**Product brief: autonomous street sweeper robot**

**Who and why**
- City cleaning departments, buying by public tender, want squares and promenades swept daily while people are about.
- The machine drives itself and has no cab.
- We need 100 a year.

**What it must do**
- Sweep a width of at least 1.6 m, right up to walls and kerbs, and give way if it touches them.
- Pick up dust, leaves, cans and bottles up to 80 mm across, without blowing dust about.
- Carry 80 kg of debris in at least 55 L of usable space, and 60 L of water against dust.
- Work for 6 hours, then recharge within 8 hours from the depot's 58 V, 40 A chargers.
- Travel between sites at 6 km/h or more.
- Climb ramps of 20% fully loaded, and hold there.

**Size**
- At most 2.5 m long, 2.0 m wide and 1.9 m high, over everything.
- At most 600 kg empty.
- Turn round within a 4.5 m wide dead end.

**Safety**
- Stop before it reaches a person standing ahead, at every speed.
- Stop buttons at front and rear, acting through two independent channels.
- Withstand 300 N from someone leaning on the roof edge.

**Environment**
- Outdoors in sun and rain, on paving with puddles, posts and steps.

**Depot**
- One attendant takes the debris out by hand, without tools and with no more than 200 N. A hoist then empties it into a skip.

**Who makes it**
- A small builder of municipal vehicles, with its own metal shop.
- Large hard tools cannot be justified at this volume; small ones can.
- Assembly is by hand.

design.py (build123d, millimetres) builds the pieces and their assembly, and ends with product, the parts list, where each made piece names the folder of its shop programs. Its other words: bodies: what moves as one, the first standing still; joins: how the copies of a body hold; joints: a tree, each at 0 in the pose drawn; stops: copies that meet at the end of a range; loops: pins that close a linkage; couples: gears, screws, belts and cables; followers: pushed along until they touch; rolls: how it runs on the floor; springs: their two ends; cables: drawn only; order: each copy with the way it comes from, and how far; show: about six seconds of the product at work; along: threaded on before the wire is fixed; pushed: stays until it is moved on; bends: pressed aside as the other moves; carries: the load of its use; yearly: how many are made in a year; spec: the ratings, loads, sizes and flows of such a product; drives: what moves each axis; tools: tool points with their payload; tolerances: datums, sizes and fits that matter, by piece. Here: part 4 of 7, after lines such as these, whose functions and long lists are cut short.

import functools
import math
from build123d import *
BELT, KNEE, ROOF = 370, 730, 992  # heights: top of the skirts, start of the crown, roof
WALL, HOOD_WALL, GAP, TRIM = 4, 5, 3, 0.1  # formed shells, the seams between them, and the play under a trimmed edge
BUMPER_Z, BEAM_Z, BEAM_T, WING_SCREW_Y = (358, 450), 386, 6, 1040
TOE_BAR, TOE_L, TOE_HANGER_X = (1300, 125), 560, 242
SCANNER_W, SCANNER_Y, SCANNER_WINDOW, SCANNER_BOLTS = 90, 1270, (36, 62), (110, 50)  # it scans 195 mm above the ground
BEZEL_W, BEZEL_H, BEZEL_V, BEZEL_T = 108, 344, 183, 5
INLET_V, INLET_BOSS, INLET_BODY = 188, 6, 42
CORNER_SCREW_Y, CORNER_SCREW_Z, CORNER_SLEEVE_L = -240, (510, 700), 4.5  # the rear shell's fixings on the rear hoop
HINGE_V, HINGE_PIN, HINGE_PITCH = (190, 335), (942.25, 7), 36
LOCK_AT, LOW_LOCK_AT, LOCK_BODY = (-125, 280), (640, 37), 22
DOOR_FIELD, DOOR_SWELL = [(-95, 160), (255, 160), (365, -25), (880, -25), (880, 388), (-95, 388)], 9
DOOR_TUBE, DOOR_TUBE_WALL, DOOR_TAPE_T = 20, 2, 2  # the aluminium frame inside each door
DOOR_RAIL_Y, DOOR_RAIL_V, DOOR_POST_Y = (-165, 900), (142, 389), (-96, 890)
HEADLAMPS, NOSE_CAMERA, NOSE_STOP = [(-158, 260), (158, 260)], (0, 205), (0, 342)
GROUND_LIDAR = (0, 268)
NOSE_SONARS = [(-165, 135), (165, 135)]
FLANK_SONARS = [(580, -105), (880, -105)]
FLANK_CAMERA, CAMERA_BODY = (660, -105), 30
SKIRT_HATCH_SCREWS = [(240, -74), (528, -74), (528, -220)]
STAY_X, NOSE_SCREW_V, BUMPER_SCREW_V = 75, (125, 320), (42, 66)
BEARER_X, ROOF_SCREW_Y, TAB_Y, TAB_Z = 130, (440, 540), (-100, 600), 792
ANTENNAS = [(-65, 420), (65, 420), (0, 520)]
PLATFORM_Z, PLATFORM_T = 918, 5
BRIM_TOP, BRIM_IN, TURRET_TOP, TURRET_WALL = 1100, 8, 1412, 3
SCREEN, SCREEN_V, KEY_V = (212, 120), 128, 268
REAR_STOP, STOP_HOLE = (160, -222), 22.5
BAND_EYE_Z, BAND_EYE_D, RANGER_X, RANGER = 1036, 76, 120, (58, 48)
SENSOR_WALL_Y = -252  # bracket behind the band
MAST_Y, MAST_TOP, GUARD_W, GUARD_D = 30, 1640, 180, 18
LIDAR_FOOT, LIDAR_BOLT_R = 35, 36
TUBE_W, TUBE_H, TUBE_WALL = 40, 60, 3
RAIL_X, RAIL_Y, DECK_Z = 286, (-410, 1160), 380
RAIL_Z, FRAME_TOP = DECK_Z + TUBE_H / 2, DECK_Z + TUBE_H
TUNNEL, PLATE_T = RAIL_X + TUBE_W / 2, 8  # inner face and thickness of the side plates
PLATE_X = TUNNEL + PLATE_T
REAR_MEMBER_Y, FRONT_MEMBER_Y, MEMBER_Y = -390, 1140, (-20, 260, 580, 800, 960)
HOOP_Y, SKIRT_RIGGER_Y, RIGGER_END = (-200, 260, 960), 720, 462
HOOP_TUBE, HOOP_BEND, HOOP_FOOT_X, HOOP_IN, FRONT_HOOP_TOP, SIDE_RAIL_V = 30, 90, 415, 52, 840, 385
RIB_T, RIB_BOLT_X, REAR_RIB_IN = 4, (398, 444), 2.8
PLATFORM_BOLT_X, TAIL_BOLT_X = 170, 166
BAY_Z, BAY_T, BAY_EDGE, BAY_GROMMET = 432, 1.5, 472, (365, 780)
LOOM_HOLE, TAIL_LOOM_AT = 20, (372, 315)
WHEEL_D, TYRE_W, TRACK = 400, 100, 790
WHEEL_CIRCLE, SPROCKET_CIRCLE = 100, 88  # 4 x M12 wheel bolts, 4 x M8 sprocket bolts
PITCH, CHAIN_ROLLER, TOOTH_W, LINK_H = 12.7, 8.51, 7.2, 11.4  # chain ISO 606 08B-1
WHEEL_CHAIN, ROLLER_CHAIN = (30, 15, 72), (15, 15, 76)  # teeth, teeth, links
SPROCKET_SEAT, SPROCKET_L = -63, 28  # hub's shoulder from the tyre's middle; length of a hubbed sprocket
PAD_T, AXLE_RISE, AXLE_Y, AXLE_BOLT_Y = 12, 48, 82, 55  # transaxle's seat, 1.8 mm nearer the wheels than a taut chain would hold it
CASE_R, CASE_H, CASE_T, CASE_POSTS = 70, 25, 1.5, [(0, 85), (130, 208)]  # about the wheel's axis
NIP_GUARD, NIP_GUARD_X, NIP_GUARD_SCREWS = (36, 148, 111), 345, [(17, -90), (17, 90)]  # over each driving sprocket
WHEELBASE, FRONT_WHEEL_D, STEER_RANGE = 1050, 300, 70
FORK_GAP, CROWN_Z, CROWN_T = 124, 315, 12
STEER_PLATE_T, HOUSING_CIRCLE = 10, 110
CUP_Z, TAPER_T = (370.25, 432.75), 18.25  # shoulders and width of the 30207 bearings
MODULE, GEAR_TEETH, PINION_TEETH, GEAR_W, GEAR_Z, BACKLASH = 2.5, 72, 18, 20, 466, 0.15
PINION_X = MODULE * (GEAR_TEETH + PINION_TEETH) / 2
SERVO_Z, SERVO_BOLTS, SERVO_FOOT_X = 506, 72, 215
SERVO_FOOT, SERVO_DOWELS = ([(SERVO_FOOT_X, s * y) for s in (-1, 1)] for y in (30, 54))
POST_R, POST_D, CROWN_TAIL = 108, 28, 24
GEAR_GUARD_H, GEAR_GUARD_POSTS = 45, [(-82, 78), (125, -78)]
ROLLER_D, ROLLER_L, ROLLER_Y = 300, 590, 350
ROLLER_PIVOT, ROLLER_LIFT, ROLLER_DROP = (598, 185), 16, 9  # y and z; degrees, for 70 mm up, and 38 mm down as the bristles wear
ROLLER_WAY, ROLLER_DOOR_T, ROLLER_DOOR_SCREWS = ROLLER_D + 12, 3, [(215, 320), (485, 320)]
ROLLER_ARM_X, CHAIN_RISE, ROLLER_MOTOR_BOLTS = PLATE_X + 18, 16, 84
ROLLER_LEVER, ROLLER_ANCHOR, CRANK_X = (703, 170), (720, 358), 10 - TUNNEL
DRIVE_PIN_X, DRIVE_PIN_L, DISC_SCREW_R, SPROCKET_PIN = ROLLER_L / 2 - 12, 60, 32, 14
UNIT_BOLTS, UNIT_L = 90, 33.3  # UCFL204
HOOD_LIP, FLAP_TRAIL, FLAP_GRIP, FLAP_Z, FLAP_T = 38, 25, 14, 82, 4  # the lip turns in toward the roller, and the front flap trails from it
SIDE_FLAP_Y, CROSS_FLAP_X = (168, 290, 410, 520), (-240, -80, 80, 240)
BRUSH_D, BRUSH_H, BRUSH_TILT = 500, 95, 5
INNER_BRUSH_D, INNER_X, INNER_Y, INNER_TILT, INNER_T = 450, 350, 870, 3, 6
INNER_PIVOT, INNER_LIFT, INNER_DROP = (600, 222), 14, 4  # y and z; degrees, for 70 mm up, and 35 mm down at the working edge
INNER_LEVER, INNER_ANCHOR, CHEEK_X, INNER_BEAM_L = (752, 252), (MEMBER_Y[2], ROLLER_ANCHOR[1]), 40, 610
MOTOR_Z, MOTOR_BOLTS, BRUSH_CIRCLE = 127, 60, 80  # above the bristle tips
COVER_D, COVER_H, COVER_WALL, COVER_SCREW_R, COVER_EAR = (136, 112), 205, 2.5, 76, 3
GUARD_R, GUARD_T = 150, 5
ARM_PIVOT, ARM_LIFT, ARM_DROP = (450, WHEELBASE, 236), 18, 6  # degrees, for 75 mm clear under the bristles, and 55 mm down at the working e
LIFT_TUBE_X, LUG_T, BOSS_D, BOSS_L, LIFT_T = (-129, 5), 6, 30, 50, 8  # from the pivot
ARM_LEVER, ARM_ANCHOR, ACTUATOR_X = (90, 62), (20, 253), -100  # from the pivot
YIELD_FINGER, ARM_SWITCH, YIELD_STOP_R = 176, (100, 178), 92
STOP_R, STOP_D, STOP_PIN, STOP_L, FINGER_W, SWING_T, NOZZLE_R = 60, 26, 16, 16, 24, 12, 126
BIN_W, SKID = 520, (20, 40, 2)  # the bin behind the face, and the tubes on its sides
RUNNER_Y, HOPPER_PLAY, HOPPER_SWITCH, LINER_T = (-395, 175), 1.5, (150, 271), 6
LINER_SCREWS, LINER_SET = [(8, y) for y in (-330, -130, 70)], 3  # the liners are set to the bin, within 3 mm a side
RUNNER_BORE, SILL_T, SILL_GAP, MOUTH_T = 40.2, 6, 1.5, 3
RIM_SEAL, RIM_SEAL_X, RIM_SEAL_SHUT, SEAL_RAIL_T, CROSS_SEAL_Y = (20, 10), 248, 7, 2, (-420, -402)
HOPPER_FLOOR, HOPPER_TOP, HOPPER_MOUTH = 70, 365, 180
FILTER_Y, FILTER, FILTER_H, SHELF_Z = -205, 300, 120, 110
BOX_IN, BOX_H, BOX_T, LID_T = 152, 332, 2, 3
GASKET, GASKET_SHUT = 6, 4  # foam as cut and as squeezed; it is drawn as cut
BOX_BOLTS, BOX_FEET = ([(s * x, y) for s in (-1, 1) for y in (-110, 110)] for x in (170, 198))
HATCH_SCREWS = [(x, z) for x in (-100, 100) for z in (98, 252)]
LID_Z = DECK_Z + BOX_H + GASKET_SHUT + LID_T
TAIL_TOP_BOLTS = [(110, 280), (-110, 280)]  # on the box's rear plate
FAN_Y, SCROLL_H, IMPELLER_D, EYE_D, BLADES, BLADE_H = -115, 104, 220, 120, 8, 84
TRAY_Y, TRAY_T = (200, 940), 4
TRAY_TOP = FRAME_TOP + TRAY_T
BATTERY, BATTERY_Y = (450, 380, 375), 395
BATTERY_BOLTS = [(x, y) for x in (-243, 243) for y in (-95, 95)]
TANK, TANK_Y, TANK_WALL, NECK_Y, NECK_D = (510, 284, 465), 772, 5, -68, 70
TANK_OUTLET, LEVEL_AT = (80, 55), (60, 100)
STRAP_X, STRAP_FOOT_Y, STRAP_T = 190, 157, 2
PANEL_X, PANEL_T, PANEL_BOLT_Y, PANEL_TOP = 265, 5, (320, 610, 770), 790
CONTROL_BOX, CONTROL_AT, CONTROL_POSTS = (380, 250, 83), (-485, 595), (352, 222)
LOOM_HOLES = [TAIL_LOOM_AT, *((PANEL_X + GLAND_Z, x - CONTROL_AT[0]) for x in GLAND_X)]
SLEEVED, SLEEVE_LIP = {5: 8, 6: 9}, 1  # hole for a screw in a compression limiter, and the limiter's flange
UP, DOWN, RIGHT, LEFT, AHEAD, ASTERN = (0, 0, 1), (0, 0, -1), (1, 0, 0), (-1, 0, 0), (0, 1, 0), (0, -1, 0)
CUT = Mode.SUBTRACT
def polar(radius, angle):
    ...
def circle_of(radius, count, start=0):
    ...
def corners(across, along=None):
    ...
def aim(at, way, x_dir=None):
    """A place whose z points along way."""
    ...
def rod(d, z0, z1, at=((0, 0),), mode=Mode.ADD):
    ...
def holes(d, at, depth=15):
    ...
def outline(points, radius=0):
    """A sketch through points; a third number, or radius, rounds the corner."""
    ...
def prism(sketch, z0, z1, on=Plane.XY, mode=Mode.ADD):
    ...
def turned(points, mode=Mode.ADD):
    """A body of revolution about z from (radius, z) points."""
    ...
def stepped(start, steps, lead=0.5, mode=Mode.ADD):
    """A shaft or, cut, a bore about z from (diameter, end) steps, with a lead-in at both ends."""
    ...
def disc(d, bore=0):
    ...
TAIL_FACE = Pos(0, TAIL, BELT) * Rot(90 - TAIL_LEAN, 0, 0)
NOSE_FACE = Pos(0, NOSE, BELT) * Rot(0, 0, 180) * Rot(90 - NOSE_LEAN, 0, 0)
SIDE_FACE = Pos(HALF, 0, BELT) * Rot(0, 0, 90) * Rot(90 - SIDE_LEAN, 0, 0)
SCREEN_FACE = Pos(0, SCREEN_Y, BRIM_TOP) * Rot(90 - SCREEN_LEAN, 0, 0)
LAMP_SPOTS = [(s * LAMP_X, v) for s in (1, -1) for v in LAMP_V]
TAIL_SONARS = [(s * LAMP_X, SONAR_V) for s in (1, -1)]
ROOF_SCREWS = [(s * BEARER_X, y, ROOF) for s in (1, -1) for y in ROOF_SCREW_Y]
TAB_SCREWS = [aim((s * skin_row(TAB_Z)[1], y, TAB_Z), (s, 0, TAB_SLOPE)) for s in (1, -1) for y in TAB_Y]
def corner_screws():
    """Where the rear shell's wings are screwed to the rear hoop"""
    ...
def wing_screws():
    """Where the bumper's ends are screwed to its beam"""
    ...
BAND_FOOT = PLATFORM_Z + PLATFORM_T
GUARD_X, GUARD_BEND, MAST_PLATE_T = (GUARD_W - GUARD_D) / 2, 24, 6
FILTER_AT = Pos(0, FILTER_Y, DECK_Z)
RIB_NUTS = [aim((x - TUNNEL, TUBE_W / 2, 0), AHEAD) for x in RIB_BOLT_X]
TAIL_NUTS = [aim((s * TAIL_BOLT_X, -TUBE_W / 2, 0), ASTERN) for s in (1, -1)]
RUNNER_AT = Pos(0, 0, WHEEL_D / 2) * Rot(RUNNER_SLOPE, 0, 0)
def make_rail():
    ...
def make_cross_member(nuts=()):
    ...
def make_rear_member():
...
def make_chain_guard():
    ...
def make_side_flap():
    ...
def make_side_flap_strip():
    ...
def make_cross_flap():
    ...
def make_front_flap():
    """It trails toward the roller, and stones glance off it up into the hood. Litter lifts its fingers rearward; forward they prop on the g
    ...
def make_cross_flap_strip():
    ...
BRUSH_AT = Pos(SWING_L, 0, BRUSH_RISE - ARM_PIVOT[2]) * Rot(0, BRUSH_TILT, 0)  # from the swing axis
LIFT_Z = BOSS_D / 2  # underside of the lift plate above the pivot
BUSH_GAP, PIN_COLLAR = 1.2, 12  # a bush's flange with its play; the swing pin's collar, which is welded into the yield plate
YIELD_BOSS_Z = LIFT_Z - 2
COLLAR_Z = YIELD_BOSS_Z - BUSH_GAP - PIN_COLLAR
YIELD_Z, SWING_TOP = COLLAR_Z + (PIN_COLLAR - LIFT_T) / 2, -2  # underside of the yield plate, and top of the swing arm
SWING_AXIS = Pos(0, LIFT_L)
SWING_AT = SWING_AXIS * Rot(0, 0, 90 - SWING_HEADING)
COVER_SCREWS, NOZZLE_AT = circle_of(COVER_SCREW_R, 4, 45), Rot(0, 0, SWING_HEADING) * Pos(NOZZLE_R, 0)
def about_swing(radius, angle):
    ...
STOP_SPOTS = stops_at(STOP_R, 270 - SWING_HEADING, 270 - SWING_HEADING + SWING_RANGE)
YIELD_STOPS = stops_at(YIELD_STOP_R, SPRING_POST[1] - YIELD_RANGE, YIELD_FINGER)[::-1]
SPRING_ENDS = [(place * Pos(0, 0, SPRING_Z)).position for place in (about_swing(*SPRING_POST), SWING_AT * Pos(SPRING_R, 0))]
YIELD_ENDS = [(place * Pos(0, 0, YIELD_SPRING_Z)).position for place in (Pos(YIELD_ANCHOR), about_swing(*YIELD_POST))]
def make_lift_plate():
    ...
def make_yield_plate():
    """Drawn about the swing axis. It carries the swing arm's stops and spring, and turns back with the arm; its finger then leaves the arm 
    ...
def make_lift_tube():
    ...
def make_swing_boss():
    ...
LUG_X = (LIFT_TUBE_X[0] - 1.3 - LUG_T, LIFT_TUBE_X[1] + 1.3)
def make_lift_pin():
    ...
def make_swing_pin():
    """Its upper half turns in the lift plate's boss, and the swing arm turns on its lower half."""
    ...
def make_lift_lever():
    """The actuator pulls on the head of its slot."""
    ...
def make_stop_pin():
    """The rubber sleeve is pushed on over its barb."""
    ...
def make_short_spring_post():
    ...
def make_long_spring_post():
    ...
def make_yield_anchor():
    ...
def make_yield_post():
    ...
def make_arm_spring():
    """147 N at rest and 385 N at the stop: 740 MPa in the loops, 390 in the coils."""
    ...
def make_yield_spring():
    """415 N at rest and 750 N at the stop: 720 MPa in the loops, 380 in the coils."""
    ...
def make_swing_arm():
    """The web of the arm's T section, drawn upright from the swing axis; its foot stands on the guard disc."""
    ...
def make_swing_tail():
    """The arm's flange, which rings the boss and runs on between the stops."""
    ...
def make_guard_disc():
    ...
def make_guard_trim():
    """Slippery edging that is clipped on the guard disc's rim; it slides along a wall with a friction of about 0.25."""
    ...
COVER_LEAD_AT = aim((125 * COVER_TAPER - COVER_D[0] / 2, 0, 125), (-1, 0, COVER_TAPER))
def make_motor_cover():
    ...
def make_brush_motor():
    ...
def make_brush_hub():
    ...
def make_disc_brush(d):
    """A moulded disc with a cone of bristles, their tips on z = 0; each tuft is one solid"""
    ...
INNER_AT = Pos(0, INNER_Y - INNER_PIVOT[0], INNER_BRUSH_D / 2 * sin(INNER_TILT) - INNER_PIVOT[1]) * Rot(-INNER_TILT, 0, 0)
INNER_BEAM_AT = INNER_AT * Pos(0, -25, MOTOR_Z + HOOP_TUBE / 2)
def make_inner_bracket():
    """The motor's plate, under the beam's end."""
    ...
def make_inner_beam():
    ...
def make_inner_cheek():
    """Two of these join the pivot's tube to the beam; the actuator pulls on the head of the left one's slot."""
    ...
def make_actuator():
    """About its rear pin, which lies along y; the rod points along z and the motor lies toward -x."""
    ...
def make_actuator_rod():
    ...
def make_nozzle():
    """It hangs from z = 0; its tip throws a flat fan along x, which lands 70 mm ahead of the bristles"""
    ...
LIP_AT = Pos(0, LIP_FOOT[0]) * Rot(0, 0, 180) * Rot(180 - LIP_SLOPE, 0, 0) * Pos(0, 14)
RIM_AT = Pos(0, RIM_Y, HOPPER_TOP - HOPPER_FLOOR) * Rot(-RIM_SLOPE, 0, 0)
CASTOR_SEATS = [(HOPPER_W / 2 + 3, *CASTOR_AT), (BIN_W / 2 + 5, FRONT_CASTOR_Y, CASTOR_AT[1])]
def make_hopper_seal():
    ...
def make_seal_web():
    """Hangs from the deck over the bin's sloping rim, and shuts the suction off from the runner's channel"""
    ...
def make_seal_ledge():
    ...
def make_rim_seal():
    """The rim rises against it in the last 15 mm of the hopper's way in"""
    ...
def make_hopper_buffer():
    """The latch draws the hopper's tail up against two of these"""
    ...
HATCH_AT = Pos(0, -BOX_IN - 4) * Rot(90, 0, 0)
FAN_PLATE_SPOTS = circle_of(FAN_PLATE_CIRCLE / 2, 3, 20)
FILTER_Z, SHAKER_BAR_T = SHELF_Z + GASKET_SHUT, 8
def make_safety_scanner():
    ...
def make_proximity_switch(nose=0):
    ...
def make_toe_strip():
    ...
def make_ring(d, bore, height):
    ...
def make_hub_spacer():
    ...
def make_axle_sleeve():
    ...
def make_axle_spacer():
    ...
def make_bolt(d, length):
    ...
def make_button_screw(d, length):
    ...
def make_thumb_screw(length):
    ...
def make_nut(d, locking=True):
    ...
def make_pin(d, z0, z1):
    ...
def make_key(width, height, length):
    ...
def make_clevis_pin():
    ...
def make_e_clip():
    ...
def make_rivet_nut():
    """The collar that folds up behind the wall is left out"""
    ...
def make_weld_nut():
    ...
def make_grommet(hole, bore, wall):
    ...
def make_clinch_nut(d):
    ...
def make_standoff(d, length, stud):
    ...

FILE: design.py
@functools.cache
def make_bush(bore, d, length, flange, lip):
    """As pressed in, when its bore is E10."""
    with BuildPart() as bush:
        turned([(bore / 2 + 0.06, lip), (flange / 2, lip), (flange / 2, 0), (d / 2, 0), (d / 2, lip - length), (bore / 2 + 0.06, lip - length)])
    return bush.part


@functools.cache
def make_shaft_seal(bore, d, width):
    with BuildPart() as seal:
        turned([(d / 2, 0), (d / 2, width), (d / 2 - 2, width), (d / 2 - 2, 2), (bore / 2 + 3, 2), (bore / 2 + 3, width - 1), (bore / 2, width - 1), (bore / 2, width - 2), (bore / 2 + 1, 0)])
    return seal.part


def balls(bore, d, width, play=0):
    """The section of a bearing's row of balls, which is drawn as one ring"""
    track, ball = (d + bore) / 4 + 0.02 * (d - bore), 0.14 * (d - bore)
    return [(track + x, width / 2 + z) for x, z in circle_of(ball - play, 8, 22.5)]


@functools.cache
def make_outer_ring(bore, d, width):
    """A sealed ball bearing's outer ring with its seals."""
    land, lip = d / 2 - 0.14 * (d - bore), bore / 2 + 0.17 * (d - bore) + 0.1
    with BuildPart() as ring:
        turned([(d / 2, 0), (d / 2, width), (land, width), (land, width - 0.6), (lip, width - 0.6), (lip, width - 2), (land, width - 2), (land, 2), (lip, 2), (lip, 0.6), (land, 0.6), (land, 0)])
        chamfer(ring.edges().filter_by(GeomType.CIRCLE).group_by(SortBy.RADIUS)[-1], 0.8)
        turned(balls(bore, d, width), CUT)
    return ring.part


@functools.cache
def make_inner_ring(bore, d, width):
    """Its inner ring with the balls."""
    with BuildPart() as ring:
        rod(bore + 0.34 * (d - bore), 0, width)
        turned(balls(bore, d, width, 0.03))
        stepped(0, [(bore, width)], 0.8, CUT)
    return ring.part


def make_bearing_unit():
    with BuildPart() as housing:
        prism(outline([(-75, 0, 11.5), (0, -33, 30), (75, 0, 11.5), (0, 33, 30)]), 0, 12)
        turned([(0, 0), (29.5, 0), (27, 25.5), (23.5, 25.5), (23.5, 23.5), (0, 23.5)])
        holes(28.3, [(0, 0)], 30)
        holes(12, circle_of(UNIT_BOLTS / 2, 2))
    return housing.part


def make_bearing_insert():
    with BuildPart() as ring:
        prism(disc(28.2, 20), 2.3, UNIT_L)
        holes(6, [aim((14, 0, UNIT_L - 4.8), RIGHT)], 6)
    return ring.part


def make_limiter(d, wall):
    """A flanged sleeve that takes a screw's preload off a plastic wall, and lets the wall grow under it."""
    with BuildPart() as sleeve:
        prism(disc(d + 2, d + 0.3), -wall, 0)
        prism(disc(2 * d + 3, d + 0.3), 0, SLEEVE_LIP)
    return sleeve.part


def make_taper_cup():
    with BuildPart() as cup:
        turned([(28.9, 0), (36, 0, 1.5), (36, 15), (32.6, 15)])
    return cup.part


def make_taper_cone():
    with BuildPart() as cone:
        turned([(17.5, 1.25), (23, 1.25), (23, 3), (29.6, 3), (32.4, 14.4), (26, 15.5), (26, TAPER_T), (17.5, TAPER_T, 1.5)])
    return cone.part


# ======== Where the pieces go

UPRIGHT = Location(Plane.YZ)  # for plates that are drawn with x along the machine and y upward
FLIP = Rot(180, 0, 0)


def copies(piece, places):
    return [place * piece for place in places]


def on(frame, spots, z=0, turn=Location()):
    """Places at spots of a frame, at height z."""
    return [frame * (p if isinstance(p, Location) else Pos(p)) * Pos(0, 0, z) * turn for p in spots]


def pair(*places):
    """Places on the right, then their mirror images on the left, for a piece that is symmetric about its own XZ plane."""
    across = lambda v: (-v.X, v.Y, v.Z)
    return [*places, *(aim(across(p.origin), across(p.z_dir), across(p.x_dir)) for p in map(Plane, places))]


def plates(x, y, z, thick):
    """Upright plates on both sides, their inner faces x from the middle."""
    return [Pos(at, y, z) * UPRIGHT for at in (x, -x - thick)]


def flat_pair(place, thick):
    """A flat piece on the right, and the same piece turned over on the left."""
    return [place, pair(place * Pos(0, 0, thick) * FLIP)[1]]


def stretched(ends):
    """An arm's spring between its posts, on both sides."""
    return pair(LIFT_AT * aim(ends[0], UP, ends[1] - ends[0]))


def across_at(x, y, z):
    return [Pos(s * x, y, z) for s in (1, -1)]


def each_of(frames, *places):
    return [frame * place for frame in frames for place in places]


def strut(anchor, pin, motor):
    """An actuator's case and rod between two pins; motor is the side along y that its motor lies on."""
    way = (Vector(pin) - Vector(anchor)).normalized()
    return [aim(at, way, way.cross(Vector(motor, 0, 0))) for at in (anchor, pin)]


def behind(places, panel):
    """Where the nuts of panel fittings sit."""
    return each_of(places, Pos(0, 0, -panel) * FLIP)


def seated(piece, count, places):
    """Deals the places of captive nuts out to the copies of the piece that holds them."""
    return [(f"{piece}-{k * count // len(places) + 1}", place) for k, place in enumerate(places)]


HERE = Location()
RUNNERS, LINERS, SKIDS = ([RUNNER_AT * Pos(s * x, 0, z) * Rot(0, 90 - 90 * s, 0) for s in (1, -1)]
                          for x, z in ((RAIL_X, 0), (RAIL_X, (TUBE_H + LINER_T) / 2), (BIN_W / 2, (TUBE_H + SKID[1]) / 2 + LINER_T)))
LINER_NUTS = [RUNNER_AT * Pos(s * (RAIL_X + x), y, TUBE_H / 2) for s in (1, -1) for x, y in LINER_SCREWS]
OUTRIGGERS, FRONT_OUTRIGGERS = (
    [Pos(s * TUNNEL, y, RAIL_Z) * Rot(180 * (y < 0), 180 * (s < 0), 0) for s in (1, -1) for y in row] for row in ((*HOOP_Y[:2], SKIRT_RIGGER_Y), HOOP_Y[2:])
)
RIB_SPOTS = [(TUNNEL - REAR_RIB_IN, HOOP_Y[0] - (TUBE_W + RIB_T) / 2), *((TUNNEL, y + (TUBE_W + RIB_T) / 2) for y in (HOOP_Y[1], SKIRT_RIGGER_Y))]
RIBS, SHORT_RIBS = (each_of(pair(*on(HERE, spots, RAIL_Z)), Rot(90, 0, 0)) for spots in (RIB_SPOTS[::2], RIB_SPOTS[1:2]))
CASE_AT = Pos(PLATE_X, 0, WHEEL_D / 2) * UPRIGHT
RIDERS = pair(CASE_AT * Pos(rider_at(rider_setting())))
TRANSAXLE_AT = Pos(0, AXLE_Y, WHEEL_D / 2 + CHAIN_LIFT)
WHEEL_AT = aim((TRACK / 2, 0, WHEEL_D / 2), RIGHT, (0, AXLE_Y, CHAIN_LIFT))
WHEEL_CHAIN_AT = WHEEL_AT * Pos(0, 0, SPROCKET_SEAT - TOOTH_W / 2)
DRIVE_SPROCKET_AT = WHEEL_CHAIN_AT * aim((CHAIN_CENTRES, 0, 0), UP, WHEEL_PINS[WHEEL_CHAIN[2] // 2] - (CHAIN_CENTRES, 0))
STEER_AT = Pos(0, WHEELBASE, 0)
FRONT_WHEEL_AT = STEER_AT * Pos(0, 0, FRONT_WHEEL_D / 2) * UPRIGHT
SERVO_AT = STEER_AT * Pos(PINION_X, 0, SERVO_Z) * FLIP

PINION_AT = STEER_AT * Pos(PINION_X, 0, GEAR_Z) * Rot(0, 0, 180 / PINION_TEETH)
TAPER_BEARINGS = [STEER_AT * Pos(0, 0, CUP_Z[0]) * FLIP, STEER_AT * Pos(0, 0, CUP_Z[1])]
FRONT_BEARINGS = on(FRONT_WHEEL_AT, [(0, 0, 36), (0, 0, -50)])
REAR_BEARINGS = pair(*on(WHEEL_AT, [(0, 0, z) for z in HUB_BEARINGS]))
ROLLER_ARM_AT = Pos(0, ROLLER_Y, ROLLER_D / 2) * UPRIGHT
ROLLER_AT = ROLLER_ARM_AT * Rot(0, 0, CHAIN_RISE + 180)
CROSS_SHAFT_AT = ROLLER_ARM_AT * Pos(ARM_EYE) * Rot(0, 0, 90)
ROLLER_DRIVE_AT = ROLLER_ARM_AT * ROLLER_MOTOR_AT
ROLLER_GEARBOX_AT = ROLLER_DRIVE_AT * Pos(0, 0, ROLLER_ARM_X) * Rot(0, 0, 180)
ROLLER_CHAIN_X = UNIT_X + UNIT_L + TOOTH_W / 2
ROLLER_UNIT_AT = ROLLER_ARM_AT * Pos(0, 0, UNIT_X)
SIDE_FLAP_AT = Pos(PLATE_X + ROLLER_DOOR_T, 0, FLAP_Z) * UPRIGHT
HOPPER_AT = Pos(0, 0, HOPPER_FLOOR)
HOPPER_SWITCH_AT = aim((-TUNNEL, *HOPPER_SWITCH), RIGHT)
SILL_AT = HOPPER_AT * LIP_AT * Pos(0, 0, SILL_GAP)
CROSS_FLAPS = [Pos(0, 0, DECK_Z) * FRONT_FLAP_AT, SILL_AT * Pos(0, 0, SILL_T)]
CROSS_STRIPS = on(HERE, CROSS_FLAPS, FLAP_T)
CASTORS = pair(*(Pos(seat) * UPRIGHT for seat in CASTOR_SEATS))
LIFT_AT = Pos(ARM_PIVOT)
PIVOT_AT = LIFT_AT * UPRIGHT
ARM_AT = LIFT_AT * SWING_AT
BOSS_AT, YIELD_BOSS_AT = (ARM_AT * Pos(0, 0, z) for z in (COLLAR_Z - BUSH_GAP - BOSS_L, YIELD_BOSS_Z))
BOSSES = pair(BOSS_AT) + pair(YIELD_BOSS_AT)
ARM_STOPS = pair(*on(LIFT_AT, STOP_SPOTS, YIELD_Z), *on(LIFT_AT, YIELD_STOPS, LIFT_Z))
ARM_SWITCHES = pair(LIFT_AT * about_swing(*ARM_SWITCH) * Pos(0, 0, LIFT_Z) * FLIP)
INNER_SEATS = across_at(INNER_X, *INNER_PIVOT)
LIFT_PIVOTS = [*pair(PIVOT_AT), Pos(-sum(LIFT_TUBE_X) / 2, *INNER_PIVOT) * UPRIGHT]
OUTER_BRUSHES = pair(ARM_AT * BRUSH_AT)
BRUSHES = OUTER_BRUSHES + each_of(INNER_SEATS, INNER_AT * Rot(0, 0, 90))
GUARD_AT = BRUSHES[0] * Pos(0, 0, MOTOR_Z - GUARD_T)
NOZZLES = pair(GUARD_AT * NOZZLE_AT)
STRUTS = [strut(*(p.position for p in ends), 1) for ends in zip(*(pair(LIFT_AT * Pos(ACTUATOR_X, *end)) for end in (ARM_ANCHOR, ARM_LEVER)))]
STRUTS += [strut((x, *anchor), (x, *lever), -1) for x, anchor, lever in ((CRANK_X, ROLLER_ANCHOR, ROLLER_LEVER), (-CHEEK_X, INNER_ANCHOR, INNER_LEVER))]
CLEVIS_PINS = [aim(end.position, head, AHEAD) * Pos(0, 0, 13) for ends, head in zip(STRUTS, (RIGHT, LEFT, LEFT, RIGHT)) for end in ends]
SHAFT_ENDS = [  # where an M8 screw and a wide washer hold a hub or a pin
    *each_of(BRUSHES, Pos(0, 0, BRUSH_H - 6) * FLIP),
    *pair(DRIVE_SPROCKET_AT * Pos(0, 0, TOOTH_W / 2)),
    *pair(PIVOT_AT * Pos(0, 0, LUG_X[0]) * FLIP),
    *pair(BOSS_AT * Pos(0, 0, -BUSH_GAP) * FLIP),
    PINION_AT * Pos(0, 0, -2) * FLIP,
    ROLLER_DRIVE_AT * Pos(0, 0, ROLLER_CHAIN_X + TOOTH_W / 2),
    LIFT_PIVOTS[2] * Pos(0, 0, LUG_X[0]) * FLIP,
    *pair(YIELD_BOSS_AT * Pos(0, 0, BOSS_L + BUSH_GAP)),
]
FAN_AT = Pos(0, FAN_Y, LID_Z)
FAN_MOTOR_AT = FAN_AT * Pos(0, 0, SCROLL_H + 2 * LID_T) * FLIP
IMPELLER_AT = FAN_AT * Pos(0, 0, 3 + BOX_T)
IMPELLER_HUB_AT = IMPELLER_AT * Pos(0, 0, BLADE_H + BOX_T)
SHAKER_AT = FILTER_AT * Pos(0, -40, FILTER_Z + FILTER_H + SHAKER_BAR_T)
SHAKER_GLAND_AT = FILTER_AT * aim((-90, BOX_IN + BOX_T, BOX_H - 45), AHEAD)
BATTERY_AT, TANK_AT = Pos(0, BATTERY_Y, TRAY_TOP), Pos(0, TANK_Y, TRAY_TOP)
POWER_FACE = Pos(PANEL_X, 0, 0) * UPRIGHT
CONTROL_FACE = Rot(0, 0, 180) * POWER_FACE
BOX_AT = CONTROL_FACE * Pos(CONTROL_AT)
LID_HEIGHT = CONTROL_BOX[2] + GASKET_SHUT
PLATFORM_AT = Pos(0, 0, BAND_FOOT)
MAST_AT = Pos(0, MAST_Y, TURRET_TOP)
LIDAR_AT = MAST_AT * Pos(0, 0, MAST_PLATE_T + LIDAR_FOOT)
HINGES = pair(*(SIDE_FACE * Pos(HINGE_PIN[0], v, HINGE_PIN[1]) for v in HINGE_V))
LOCKS = pair(SIDE_FACE * Pos(LOCK_AT)) + pair(SIDE_FACE * Pos(*LOW_LOCK_AT, DOOR_SWELL) * Rot(0, 0, 180))
KEEPERS = pair(SIDE_FACE * Pos(HOOP_Y[0] + HOOP_TUBE / 2, LOCK_AT[1])) + pair(SIDE_FACE * Pos(SKIRT_RIGGER_Y - TUBE_W / 2, LOW_LOCK_AT[1], DOOR_SWELL) * Rot(0, 0, 180))
DOOR_TAPE_AT = SIDE_FACE * Pos(0, 0, -WALL - DOOR_TAPE_T)
DOOR_POSTS = on(DOOR_TAPE_AT, [(y, 0) for y in DOOR_POST_Y], -DOOR_TUBE / 2)
NIP_GUARDS = pair(Pos(NIP_GUARD_X, AXLE_Y, BAY_Z + BAY_T))
SEAL_LEDGES = on(HOPPER_AT * RIM_AT, across_at(RIM_SEAL_X, 0, RIM_SEAL_SHUT))
SCANNER_AT, GROUND_LIDAR_AT = Pos(0, SCANNER_Y, TOE_BAR[1] + HOOP_TUBE / 2 + BEAM_T), NOSE_FACE * Pos(GROUND_LIDAR)
TAIL_LAMPS, FRONT_LAMPS = on(TAIL_FACE, LAMP_SPOTS, BEZEL_T), on(NOSE_FACE, HEADLAMPS)
SIDE_SONARS, SIDE_CAMERAS = pair(*on(SIDE_FACE, FLANK_SONARS, -SKIRT_IN)), pair(*on(SIDE_FACE, [FLANK_CAMERA], -SKIRT_IN))
SONARS = on(TAIL_FACE, TAIL_SONARS, BEZEL_T) + on(NOSE_FACE, NOSE_SONARS) + SIDE_SONARS
CAMERAS = on(NOSE_FACE, [NOSE_CAMERA]) + SIDE_CAMERAS
BAND_SENSORS = [aim((x, SENSOR_WALL_Y, z), ASTERN, RIGHT) for x, z in ((0, BAND_EYE_Z), (RANGER_X, BAND_EYE_Z + 4))]
STOP_BUTTONS = [Pos(*REAR_STOP, BRIM_TOP), NOSE_FACE * Pos(NOSE_STOP)]
INLET_AT, KEY_AT = TAIL_FACE * Pos(0, INLET_V, INLET_BOSS), SCREEN_FACE * Pos(0, KEY_V, 8)
CABLE_CLIPS = [
    *across_at(413, HOOP_Y[2], DECK_Z),
    *(Pos(x, MEMBER_Y[3], DECK_Z) * Rot(0, 0, 90) for x in (-200, 0, 200)),
]
ROOF_ANTENNAS = on(HERE, ANTENNAS, ROOF)
PANEL_BOLTS = pair(*(Pos(RAIL_X, y, FRAME_TOP) for y in PANEL_BOLT_Y))
STRAINER_AT = TANK_AT * aim((-TANK[0] / 2, *TANK_OUTLET), LEFT, DOWN)
LEVEL_SWITCH_AT = TANK_AT * aim((-TANK[0] / 2, *LEVEL_AT), LEFT)
SKIRT_HATCH_AT = SIDE_FACE * Pos(0, 0, -SKIRT_IN)
TAIL_FOOT_BOLTS = on(Pos(0, REAR_MEMBER_Y, RAIL_Z), TAIL_NUTS)
RIVET_NUTS = [
    *seated("Rail", 2, PANEL_BOLTS),
    *seated("Rear member", 1, TAIL_FOOT_BOLTS),
    *seated("Front member", 1, each_of(across_at(STAY_X, FRONT_MEMBER_Y, DECK_Z), FLIP)),
    *seated("Outrigger", 6, each_of(OUTRIGGERS, *RIB_NUTS)),
    *seated("Runner", 2, LINER_NUTS),
    *seated("Roof hoop", 2, [place for y in HOOP_Y[:2] for place in across_at(PLATFORM_BOLT_X, y, PLATFORM_Z)]),
    *seated("Front hoop", 1, pair(*(aim((x, *CROSS_BAR), AHEAD) for x in (STAY_X, BEARER_X)), *on(HERE, HINGE_BOLTS, -2.5))),
]
CLINCH_NUTS = [
    *seated("Deck", 1, behind(on(FILTER_AT, BOX_FEET) + on(CROSS_FLAPS[0], [(x, 0) for x in CROSS_FLAP_X]), 3)),
    *seated("Tray", 1, behind(on(TANK_AT, corners(2 * STRAP_X, 2 * STRAP_FOOT_Y)), TRAY_T)),
    *seated("Roller door", 2, behind(pair(*on(SIDE_FLAP_AT, [(y, 0) for y in SIDE_FLAP_Y[1:3]])), ROLLER_DOOR_T)),
    *seated("Filter box side", 2, behind(pair(*on(FILTER_AT, BOX_BOLTS[2:], BOX_H)), BOX_T)),
    *seated("Filter box rear", 1, behind(on(FILTER_AT * HATCH_AT, HATCH_SCREWS + TAIL_TOP_BOLTS), 4)),
    *((f"{'Right' if p.position.X > 0 else 'Left'} side skirt-1", p) for p in behind(pair(*on(SKIRT_HATCH_AT, SKIRT_HATCH_SCREWS)), SKIRT_T)),
    *seated("Fan top", 1, on(FAN_AT, FAN_PLATE_SPOTS, SCROLL_H, FLIP)),
    *seated("Hood tab", 4, behind(TAB_SCREWS, HOOD_WALL + 3.1)),
    *seated("Platform", 1, behind(on(PLATFORM_AT, PLATFORM_NUTS), PLATFORM_T)),
    *seated("Hood bearer", 2, behind(on(HERE, ROOF_SCREWS), HOOD_WALL + 3)),
    *seated("Nose stay", 2, behind(pair(*on(NOSE_FACE, [(-STAY_X, v) for v in NOSE_SCREW_V + BUMPER_SCREW_V])), WALL + 4)),
    *seated("Corner tab", 4, behind(corner_screws(), CORNER_SLEEVE_L + 3)),
    *seated("Mudguard", 2, behind(each_of(NIP_GUARDS, *map(Pos, NIP_GUARD_SCREWS)), BAY_T)),
]


if __name__ == "__main__":
    assembly = Compound(children=[
        # Chassis
        *copies(make_rail(), across_at(RAIL_X, 0, RAIL_Z)),  # Rail
        *copies(make_cross_member(), [Pos(0, y, RAIL_Z) for y in MEMBER_Y]),  # Cross member
        Pos(0, REAR_MEMBER_Y, RAIL_Z) * make_rear_member(),  # Rear member-1
        Pos(0, FRONT_MEMBER_Y, RAIL_Z) * make_front_member(),  # Front member-1
        *copies(make_outrigger(), OUTRIGGERS),  # Outrigger
        *copies(make_front_outrigger(), FRONT_OUTRIGGERS),  # Front outrigger
        *copies(make_side_plate(), plates(TUNNEL, 0, 0, PLATE_T)),  # Side plate
        *copies(make_stub_axle(), pair(WHEEL_AT)),  # Stub axle
        Pos(0, 0, DECK_Z) * make_deck(),  # Deck-1
        *copies(make_runner(), RUNNERS),  # Runner
        *copies(make_runner_liner(), LINERS),  # Runner liner
        *copies(make_ring(17, 6.4, 3), on(HERE, LINER_NUTS, LINER_T)),  # Liner washer
        *copies(make_bolt(6, 20), on(HERE, LINER_NUTS, LINER_T + 3)),  # Liner screw, thread lock
        *copies(make_mouth_cheek(), flat_pair(aim((TUNNEL, HOPPER_MOUTH, DECK_Z), AHEAD, LEFT), MOUTH_T)),  # Mouth cheek
        SILL_AT * make_sill(),  # Sill-1
        *copies(make_mudguard(), flat_pair(Pos(TUNNEL, HOOP_Y[0], BAY_Z), BAY_T)),  # Mudguard
        Pos(TUNNEL, HOOP_Y[1], BAY_Z) * make_rear_bay_floor(),  # Rear bay floor-1
        flat_pair(Pos(TUNNEL, HOOP_Y[1], BAY_Z), BAY_T)[1] * make_control_bay_floor(),  # Control bay floor-1
        *copies(make_front_bay_floor(), flat_pair(Pos(TUNNEL, SKIRT_RIGGER_Y, BAY_Z), BAY_T)),  # Front bay floor
        *copies(make_grommet(40, 32, BAY_T), across_at(*BAY_GROMMET, BAY_Z + BAY_T)),  # Bay grommet
        *copies(make_grommet(LOOM_HOLE, 16, BAY_T), [Pos(-x, y, BAY_Z + BAY_T) for x, y in LOOM_HOLES]),  # Loom grommet
        Pos(0, RAIL_Y[1], BEAM_Z) * make_bumper_beam(),  # Bumper beam-1
        *copies(make_bumper_tab(), on(HERE, wing_screws(), -WALL - TRIM - BEAM_T)),  # Bumper tab
        *copies(make_toe_hanger(), plates(TOE_HANGER_X, *TOE_BAR, BEAM_T)),  # Toe hanger
        Pos(0, *TOE_BAR) * make_toe_bar(),  # Toe bar-1
        Pos(0, *TOE_BAR) * Pos(0, HOOP_TUBE / 2) * make_toe_strip(),  # Toe strip-1
        SCANNER_AT * Pos(0, 0, -BEAM_T) * make_scanner_shelf(),  # Scanner shelf-1
        SCANNER_AT * make_safety_scanner(),  # Safety scanner-1
        SCANNER_AT * Pos(0, 0, SCANNER_WINDOW[0]) * make_ring(78, 72, SCANNER_WINDOW[1] - SCANNER_WINDOW[0]),  # Safety scanner window-1
        *copies(make_button_screw(5, 10), on(SCANNER_AT, corners(*SCANNER_BOLTS), 5)),  # Scanner screw, thread lock
        Pos(BAIL_BAR) * UPRIGHT * make_latch_hook(),  # Latch hook-1
        *copies(make_axle_pad(), across_at(RAIL_X, AXLE_Y, FRAME_TOP)),  # Axle pad
        Pos(0, 0, FRAME_TOP) * make_tray(),  # Tray-1
        STEER_AT * Pos(0, 0, FRAME_TOP) * make_steering_plate(),  # Steering plate-1
        *copies(make_stop_post(), pair(STEER_AT * Pos(*polar(POST_R, POST_ANGLE - 90), CROWN_Z))),  # Stop post
        *copies(make_arm_lug(), [p for x in LUG_X for p in plates(ARM_PIVOT[0] + x, *ARM_PIVOT[1:], LUG_T)]),  # Arm lug
        *copies(make_arm_anchor(), plates(*(LIFT_AT * Pos(ACTUATOR_X, *ARM_ANCHOR)).position, 0)),  # Arm anchor
        *copies(make_roller_anchor(), [Pos(anchor.position) * UPRIGHT for anchor, _ in STRUTS[2:]]),  # Roller anchor
        *copies(make_inner_lug(), on(LIFT_PIVOTS[2], [(0, 0, x) for x in LUG_X])),  # Inner lug
        Pos(0, 0, DECK_Z - 3) * make_hopper_seal(),  # Hopper seal-1
        *copies(make_seal_web(), plates(BIN_W / 2 - 6, 0, HOPPER_FLOOR, SEAL_RAIL_T)),  # Seal web
        *copies(make_seal_ledge(), SEAL_LEDGES),  # Seal ledge
        *copies(make_rim_seal(), SEAL_LEDGES),  # Rim seal
        *copies(make_hopper_buffer(), across_at(285, 0, DECK_Z - 3)),  # Hopper buffer
        *copies(make_rivet_nut(), [place for _, place in RIVET_NUTS]),  # Rivet nut
        *copies(make_clinch_nut(6), [place for _, place in CLINCH_NUTS]),  # Clinch nut
        *copies(make_weld_nut(), behind(on(BATTERY_AT, BATTERY_BOLTS), TRAY_T)),  # Weld nut
        # Traction
        *copies(make_wheel_hub(), pair(WHEEL_AT)),  # Wheel hub
        *copies(make_outer_ring(30, 62, 16), REAR_BEARINGS),  # Hub bearing outer ring
        *copies(make_inner_ring(30, 62, 16), REAR_BEARINGS),  # Hub bearing inner ring
        *copies(make_hub_spacer(), pair(WHEEL_AT * Pos(0, 0, HUB_BEARINGS[0] + 16))),  # Hub spacer
        *copies(make_shaft_seal(40, 62, 7), pair(WHEEL_AT * Pos(0, 0, -68))),  # Hub seal
        *copies(make_wheel_sprocket(), pair(WHEEL_CHAIN_AT)),  # Wheel sprocket
        *copies(make_bolt(8, 20), pair(*on(WHEEL_CHAIN_AT, circle_of(SPROCKET_CIRCLE / 2, 4, 45), -TOOTH_W / 2, FLIP))),  # Sprocket bolt, thread lock
        *copies(make_ring(40, 17, 6), pair(WHEEL_AT * Pos(0, 0, HUB_BEARINGS[1] + 16))),  # Axle washer
        *copies(make_nut(16), pair(WHEEL_AT * Pos(0, 0, HUB_BEARINGS[1] + 22))),  # Axle nut
        *copies(make_rear_rim(), pair(WHEEL_AT)),  # Rear rim
        *copies(make_rear_tyre(), pair(WHEEL_AT)),  # Rear tyre
        *copies(make_bolt(12, 25), pair(*on(WHEEL_AT, circle_of(WHEEL_CIRCLE / 2, 4), HUB_FACE + 6))),  # Wheel bolt
        TRANSAXLE_AT * make_transaxle(),  # Transaxle-1
        *copies(make_output_shaft(20, 4, 31.5, 120), pair(DRIVE_SPROCKET_AT * Pos(0, 0, TOOTH_W / 2 - SPROCKET_L - 4))),  # Half shaft
        *copies(make_bolt(10, 25), on(TRANSAXLE_AT, corners(2 * RAIL_X, 2 * AXLE_BOLT_Y), 14 - AXLE_RISE)),  # Transaxle bolt, thread lock
        *copies(make_sprocket(), [*pair(DRIVE_SPROCKET_AT * FLIP), ROLLER_DRIVE_AT * Pos(0, 0, ROLLER_CHAIN_X) * FLIP]),  # Sprocket
        *copies(make_chain(WHEEL_PINS), flat_pair(WHEEL_CHAIN_AT, 0)),  # Wheel chain
        *copies(make_rider_hub(), RIDERS),  # Rider hub
        *copies(make_chain_rider(), on(HERE, RIDERS, 1)),  # Chain rider
        *copies(make_ring(30, 10.5, 2.5), behind(RIDERS, PLATE_T)),  # Rider washer
        *copies(make_bolt(10, 30), behind(RIDERS, PLATE_T + 2.5)),  # Rider bolt, thread lock
        *copies(make_standoff(6, CASE_H, 7), pair(*on(CASE_AT, CASE_POSTS))),  # Chain case post
        *copies(make_chain_case_rim(), plates(PLATE_X + 0.5, 0, WHEEL_D / 2, CASE_H - 0.5)),  # Chain case rim
        *copies(make_chain_case_cover(), plates(PLATE_X + CASE_H, 0, WHEEL_D / 2, CASE_T)),  # Chain case cover
        *copies(make_button_screw(6, 12), pair(*on(CASE_AT, CASE_POSTS, CASE_H + CASE_T))),  # Chain case screw, thread lock
        *copies(make_sprocket_guard(), NIP_GUARDS),  # Sprocket guard
        *copies(make_button_screw(6, 12), each_of(NIP_GUARDS, *on(HERE, NIP_GUARD_SCREWS, CASE_T))),  # Chain case screw, thread lock
        # Steering
        STEER_AT * Pos(0, 0, FRAME_TOP) * make_kingpin_housing(),  # Kingpin housing-1
        *copies(make_bolt(8, 25), on(STEER_AT, circle_of(HOUSING_CIRCLE / 2, 6, 30), STEER_TOP)),  # Housing bolt, thread lock
        *copies(make_taper_cup(), TAPER_BEARINGS),  # Kingpin bearing outer ring
        *copies(make_taper_cone(), TAPER_BEARINGS),  # Kingpin bearing inner ring
        *copies(make_shaft_seal(50, 72, 8), each_of(TAPER_BEARINGS, Pos(0, 0, TAPER_T + 11) * FLIP)),  # Kingpin seal
        STEER_AT * Pos(0, 0, CROWN_Z) * make_kingpin(),  # Kingpin-1
        STEER_AT * Pos(0, 0, CROWN_Z) * make_fork_crown(),  # Fork crown-1
        *copies(make_fork_cheek(), plates(FORK_GAP / 2, WHEELBASE, FRONT_WHEEL_D / 2, 10)),  # Fork cheek
        STEER_AT * make_foot_guard(),  # Foot guard-1
        STEER_AT * Pos(11, 0, KINGPIN_NECK + 17) * make_key(8, 7, 28),  # Kingpin key-1
        STEER_AT * Pos(0, 0, GEAR_Z) * make_steering_gear(),  # Steering gear-1
        STEER_AT * Pos(0, 0, GEAR_Z + GEAR_W) * make_ring(37, 21, 3),  # Kingpin washer-1
        STEER_AT * Pos(0, 0, GEAR_Z + GEAR_W + 3) * make_nut(20),  # Kingpin nut-1
        *copies(make_standoff(6, GEAR_GUARD_H, 8), on(STEER_AT, GEAR_GUARD_POSTS, STEER_TOP)),  # Gear guard post
        STEER_AT * Pos(0, 0, STEER_TOP + GEAR_GUARD_H) * make_gear_guard(),  # Gear guard-1
        STEER_AT * Pos(PINION_X, 0, STEER_TOP) * make_servo_bracket(),  # Servo bracket-1
        *copies(make_bolt(8, 16), on(STEER_AT, SERVO_FOOT, STEER_TOP + 6)),  # Servo bracket bolt, thread lock
        *copies(make_pin(10, -STEER_PLATE_T, 6), on(STEER_AT, SERVO_DOWELS, STEER_TOP)),  # Servo dowel
        SERVO_AT * make_steering_servo(),  # Steering servo-1
        PINION_AT * Pos(0, 0, SERVO_Z - GEAR_Z) * FLIP * make_output_shaft(20, 18, 41.5, 40),  # Servo shaft-1
        PINION_AT * make_steering_pinion(),  # Steering pinion-1
        *copies(make_button_screw(6, 16), on(SERVO_AT, corners(SERVO_BOLTS), -10, FLIP)),  # Servo screw, thread lock
        FRONT_WHEEL_AT * make_front_rim(),  # Front rim-1
        FRONT_WHEEL_AT * make_front_tyre(),  # Front tyre-1
        *copies(make_outer_ring(20, 47, 14), FRONT_BEARINGS),  # Front bearing outer ring
        *copies(make_inner_ring(20, 47, 14), FRONT_BEARINGS),  # Front bearing inner ring
        FRONT_WHEEL_AT * Pos(0, 0, -36) * make_axle_sleeve(),  # Axle sleeve-1
        *copies(make_axle_spacer(), pair(FRONT_WHEEL_AT * Pos(0, 0, TYRE_W / 2))),  # Axle spacer
        FRONT_WHEEL_AT * Pos(0, 0, FORK_GAP / 2 + 10) * make_bolt(20, 170),  # Front axle bolt-1
        FRONT_WHEEL_AT * Pos(0, 0, -FORK_GAP / 2 - 10) * FLIP * make_nut(20),  # Front axle nut-1
        # Roller
        *copies(make_bush(20, 23, 11.5, 30, 1.5), pair(CROSS_SHAFT_AT * Pos(0, 0, PLATE_X))),  # Cross shaft bush
        CROSS_SHAFT_AT * Pos(0, 0, CRANK_X - PLATE_T / 2 - 3) * make_ring(37, 21, 3),  # Thrust washer-1
        CROSS_SHAFT_AT * make_cross_shaft(),  # Cross shaft-1
        ROLLER_ARM_AT * Pos(0, 0, ROLLER_ARM_X) * make_drive_arm(),  # Drive arm-1
        ROLLER_ARM_AT * Pos(0, 0, -UNIT_X) * make_idler_arm(),  # Idler arm-1

        CROSS_SHAFT_AT * Pos(0, 0, -IDLER_HUB_X) * FLIP * make_idler_hub(),  # Idler hub-1
        CROSS_SHAFT_AT * Pos(5, 0, IDLER_KEY_X) * make_key(5, 5, 20),  # Idler key-1
        CROSS_SHAFT_AT * Pos(0, 0, CROSS_SHAFT_END - 0.5) * FLIP * make_ring(25, 6.4, 2),  # Idler washer-1
        CROSS_SHAFT_AT * Pos(0, 0, CROSS_SHAFT_END - 2.5) * FLIP * make_bolt(6, 12),  # Idler bolt, nylon patch-1
        Pos(CRANK_X, *ROLLER_PIVOT) * UPRIGHT * make_roller_crank(),  # Roller crank-1
        CROSS_SHAFT_AT * Pos(0, 0, CRANK_X + PLATE_T / 2) * make_arm_collar(),  # Arm collar-1
        CROSS_SHAFT_AT * aim((0, 0, COLLAR_PIN_X), RIGHT) * make_pin(8, -20, 20),  # Collar pin-1
        *copies(make_bearing_unit(), pair(ROLLER_UNIT_AT)),  # Roller bearing housing
        *copies(make_bearing_insert(), pair(ROLLER_UNIT_AT)),  # Roller bearing inner ring
        *copies(make_pin(6, -5, 0), pair(ROLLER_UNIT_AT * aim((15, 0, UNIT_L - 4.8), RIGHT))),  # Bearing grub screw
        *copies(make_bolt(10, 20), pair(*on(ROLLER_UNIT_AT, circle_of(UNIT_BOLTS / 2, 2), 12))),  # Bearing bolt, thread lock
        ROLLER_AT * make_roller_shaft(),  # Roller shaft-1
        ROLLER_AT * Pos(0, 0, ROLLER_CHAIN_X) * make_sprocket(pinned=True),  # Roller sprocket-1
        ROLLER_AT * aim((0, 0, ROLLER_CHAIN_X + SPROCKET_PIN), RIGHT) * make_pin(8, -20, 20),  # Sprocket pin-1
        ROLLER_AT * make_roller(),  # Roller brush-1
        *copies(make_string_disc(), pair(ROLLER_AT * Pos(0, 0, ROLLER_L / 2))),  # String disc
        *copies(make_button_screw(5, 12), pair(*on(ROLLER_AT, DISC_SCREWS, ROLLER_L / 2 + 2))),  # Disc screw, thread lock
        ROLLER_AT * aim((0, 0, DRIVE_PIN_X), RIGHT) * make_pin(8, -DRIVE_PIN_L / 2, DRIVE_PIN_L / 2),  # Drive pin-1
        ROLLER_AT * Pos(0, 0, -ROLLER_L / 2 - 2.3) * FLIP * make_roller_sleeve(),  # Roller sleeve-1
        ROLLER_GEARBOX_AT * make_roller_motor(),  # Roller motor-1
        ROLLER_DRIVE_AT * Pos(0, 0, ROLLER_ARM_X) * make_output_shaft(20, 20.5, 48, 40),  # Roller motor shaft-1
        *copies(make_bolt(8, 20), on(ROLLER_DRIVE_AT, corners(ROLLER_MOTOR_BOLTS), UNIT_X)),  # Roller motor bolt, thread lock
        ROLLER_ARM_AT * Rot(0, 0, CHAIN_RISE) * Pos(0, 0, ROLLER_CHAIN_X) * make_chain(ROLLER_PINS),  # Roller chain-1
        *copies(make_standoff(6, GUARD_POST_L, 8), on(ROLLER_UNIT_AT, GUARD_POSTS)),  # Guard post
        ROLLER_UNIT_AT * Rot(0, 0, CHAIN_RISE) * Pos(0, 0, GUARD_POST_L) * make_chain_guard(),  # Chain guard-1
        *copies(make_button_screw(6, 12), on(ROLLER_UNIT_AT, GUARD_POSTS, GUARD_POST_L + 1.5) + on(STEER_AT, GEAR_GUARD_POSTS, STEER_TOP + GEAR_GUARD_H + 1.5)),  # Guard screw, thread lock
        *copies(make_roller_door(), plates(PLATE_X, 0, FLAP_Z, ROLLER_DOOR_T)),  # Roller door
        *copies(make_slot_seal(), plates(PLATE_X + ROLLER_DOOR_T, ROLLER_Y, ROLLER_D / 2, 2)),  # Slot seal
        *copies(make_thumb_screw(10), pair(*on(Pos(PLATE_X, 0, 0) * UPRIGHT, ROLLER_DOOR_SCREWS, ROLLER_DOOR_T))),  # Thumb screw, nylon patch
        *copies(make_side_flap(), plates(PLATE_X + ROLLER_DOOR_T, 0, FLAP_Z, 4)),  # Side flap
        *copies(make_side_flap_strip(), plates(PLATE_X + ROLLER_DOOR_T + 4, 0, FLAP_Z, 3)),  # Side flap strip
        *copies(make_button_screw(6, 16), pair(*on(SIDE_FLAP_AT, [(y, 0) for y in SIDE_FLAP_Y[1:3]], 7))),  # Flap bolt, thread lock
        *copies(make_thumb_screw(16), pair(*on(SIDE_FLAP_AT, [(y, 0) for y in SIDE_FLAP_Y[::3]], 7))),  # Side flap screw, nylon patch
        CROSS_FLAPS[0] * make_front_flap(),  # Front flap-1
        CROSS_FLAPS[1] * make_cross_flap(),  # Cross flap-1
        *copies(make_cross_flap_strip(), CROSS_STRIPS),  # Cross flap strip
        *copies(make_button_screw(6, 16), on(CROSS_STRIPS[0], [(x, 0) for x in CROSS_FLAP_X], 3)),  # Flap bolt, thread lock
        *copies(make_button_screw(6, 12), on(CROSS_STRIPS[1], [(x, 0) for x in CROSS_FLAP_X], 3)),  # Cross flap bolt, thread lock
        # Side brushes
        *copies(make_lift_tube(), on(HERE, LIFT_PIVOTS, LIFT_TUBE_X[0])),  # Lift tube
        *copies(make_lift_plate(), flat_pair(LIFT_AT * Pos(0, 0, LIFT_Z), LIFT_T)),  # Lift plate
        *copies(make_yield_plate(), flat_pair(LIFT_AT * SWING_AXIS * Pos(0, 0, YIELD_Z), LIFT_T)),  # Yield plate
        *copies(make_lift_lever(), plates(*(LIFT_AT * Pos(ACTUATOR_X, 0, LIFT_Z + LIFT_T)).position, 0)),  # Lift lever
        *copies(make_swing_pin(), pair(ARM_AT * Pos(0, 0, COLLAR_Z))),  # Swing pin
        *copies(make_stop_pin(), ARM_STOPS),  # Stop pin
        *copies(make_ring(STOP_D, STOP_PIN - 0.4, STOP_L), on(HERE, ARM_STOPS, -STOP_L)),  # Stop sleeve
        *copies(make_short_spring_post(), pair(LIFT_AT * Pos(SPRING_ENDS[0]))),  # Short spring post
        *copies(make_long_spring_post(), pair(LIFT_AT * Pos(SPRING_ENDS[1]))),  # Long spring post
        *copies(make_yield_anchor(), pair(LIFT_AT * Pos(YIELD_ENDS[0]))),  # Yield anchor
        *copies(make_yield_post(), pair(LIFT_AT * Pos(YIELD_ENDS[1]))),  # Yield post
        *copies(make_proximity_switch(), ARM_SWITCHES),  # Arm switch
        *copies(make_bush(16, 18, 17, 24, 1), each_of(LIFT_PIVOTS, Pos(0, 0, LIFT_TUBE_X[1]), Pos(0, 0, LIFT_TUBE_X[0]) * FLIP)),  # Lift bush
        *copies(make_lift_pin(), on(HERE, LIFT_PIVOTS, LUG_X[1] + LUG_T, FLIP)),  # Lift pin
        *copies(make_swing_boss(), BOSSES),  # Swing boss
        *copies(make_bush(16, 18, 17, 24, 1), each_of(BOSSES, Pos(0, 0, BOSS_L), FLIP)),  # Swing bush
        *copies(make_swing_arm(), each_of(pair(ARM_AT), Rot(90, 0, 0))),  # Swing arm
        *copies(make_swing_tail(), pair(ARM_AT * Pos(0, 0, SWING_TOP))),  # Swing tail
        *copies(make_guard_disc(), flat_pair(GUARD_AT, GUARD_T)),  # Guard disc
        *copies(make_guard_trim(), pair(GUARD_AT * Pos(0, 0, GUARD_T / 2))),  # Guard trim
        *copies(make_arm_spring(), stretched(SPRING_ENDS)),  # Arm spring
        *copies(make_yield_spring(), stretched(YIELD_ENDS)),  # Yield spring
        *copies(make_inner_bracket(), flat_pair(INNER_SEATS[0] * INNER_AT * Pos(0, 0, MOTOR_Z - INNER_T), INNER_T)),  # Inner bracket
        Pos(0, *INNER_PIVOT) * INNER_BEAM_AT * make_inner_beam(),  # Inner beam-1
        *copies(make_inner_cheek(), plates(CHEEK_X, *INNER_PIVOT, 0)),  # Inner cheek
        *copies(make_brush_motor(), each_of(BRUSHES, Pos(0, 0, MOTOR_Z) * FLIP)),  # Brush motor
        *copies(make_output_shaft(20, 10, 37.5, 40), each_of(BRUSHES, Pos(0, 0, MOTOR_Z) * FLIP)),  # Brush motor shaft
        *copies(make_button_screw(6, 16), [p for place, t in zip(BRUSHES, (GUARD_T, GUARD_T, INNER_T, INNER_T)) for p in on(place, corners(MOTOR_BOLTS), MOTOR_Z - t, FLIP)]),  # Brush motor screw, thread lock
        *copies(make_motor_cover(), each_of(OUTER_BRUSHES, Pos(0, 0, MOTOR_Z))),  # Motor cover
        *copies(make_grommet(12, 8, 3), each_of(OUTER_BRUSHES, Pos(0, 0, MOTOR_Z) * COVER_LEAD_AT)),  # Grommet
        *copies(make_limiter(5, COVER_EAR), each_of(OUTER_BRUSHES, *on(HERE, COVER_SCREWS, MOTOR_Z + COVER_EAR))),  # Cover sleeve
        *copies(make_button_screw(5, 10), each_of(OUTER_BRUSHES, *on(HERE, COVER_SCREWS, MOTOR_Z + COVER_EAR + SLEEVE_LIP))),  # Cover screw, nylon patch
        *copies(make_brush_hub(), each_of(BRUSHES, Pos(0, 0, BRUSH_H))),  # Brush hub
        *copies(make_disc_brush(BRUSH_D), OUTER_BRUSHES),  # Outer brush
        *copies(make_disc_brush(INNER_BRUSH_D), BRUSHES[2:]),  # Inner brush
        *copies(make_bolt(6, 20), each_of(BRUSHES, *on(HERE, circle_of(BRUSH_CIRCLE / 2, 4, 45), BRUSH_H - 10, FLIP))),  # Brush bolt, thread lock
        *copies(make_ring(24, 8.4, 2), SHAFT_ENDS),  # End washer
        *copies(make_bolt(8, 16), each_of(SHAFT_ENDS, Pos(0, 0, 2))),  # End bolt, thread lock
        *copies(make_actuator(), [ends[0] for ends in STRUTS[:2]]),  # Arm actuator
        *copies(make_actuator_rod(), [ends[1] for ends in STRUTS[:2]]),  # Arm actuator rod
        STRUTS[2][0] * make_actuator(),  # Roller actuator-1
        STRUTS[2][1] * make_actuator_rod(),  # Roller actuator rod-1
        STRUTS[3][0] * make_actuator(),  # Inner actuator-1
        STRUTS[3][1] * make_actuator_rod(),  # Inner actuator rod-1
        *copies(make_clevis_pin(), CLEVIS_PINS),  # Clevis pin
        *copies(make_e_clip(), each_of(CLEVIS_PINS, Pos(0, 0, -27.22))),  # E-clip
        *copies(make_nozzle(), NOZZLES),  # Nozzle
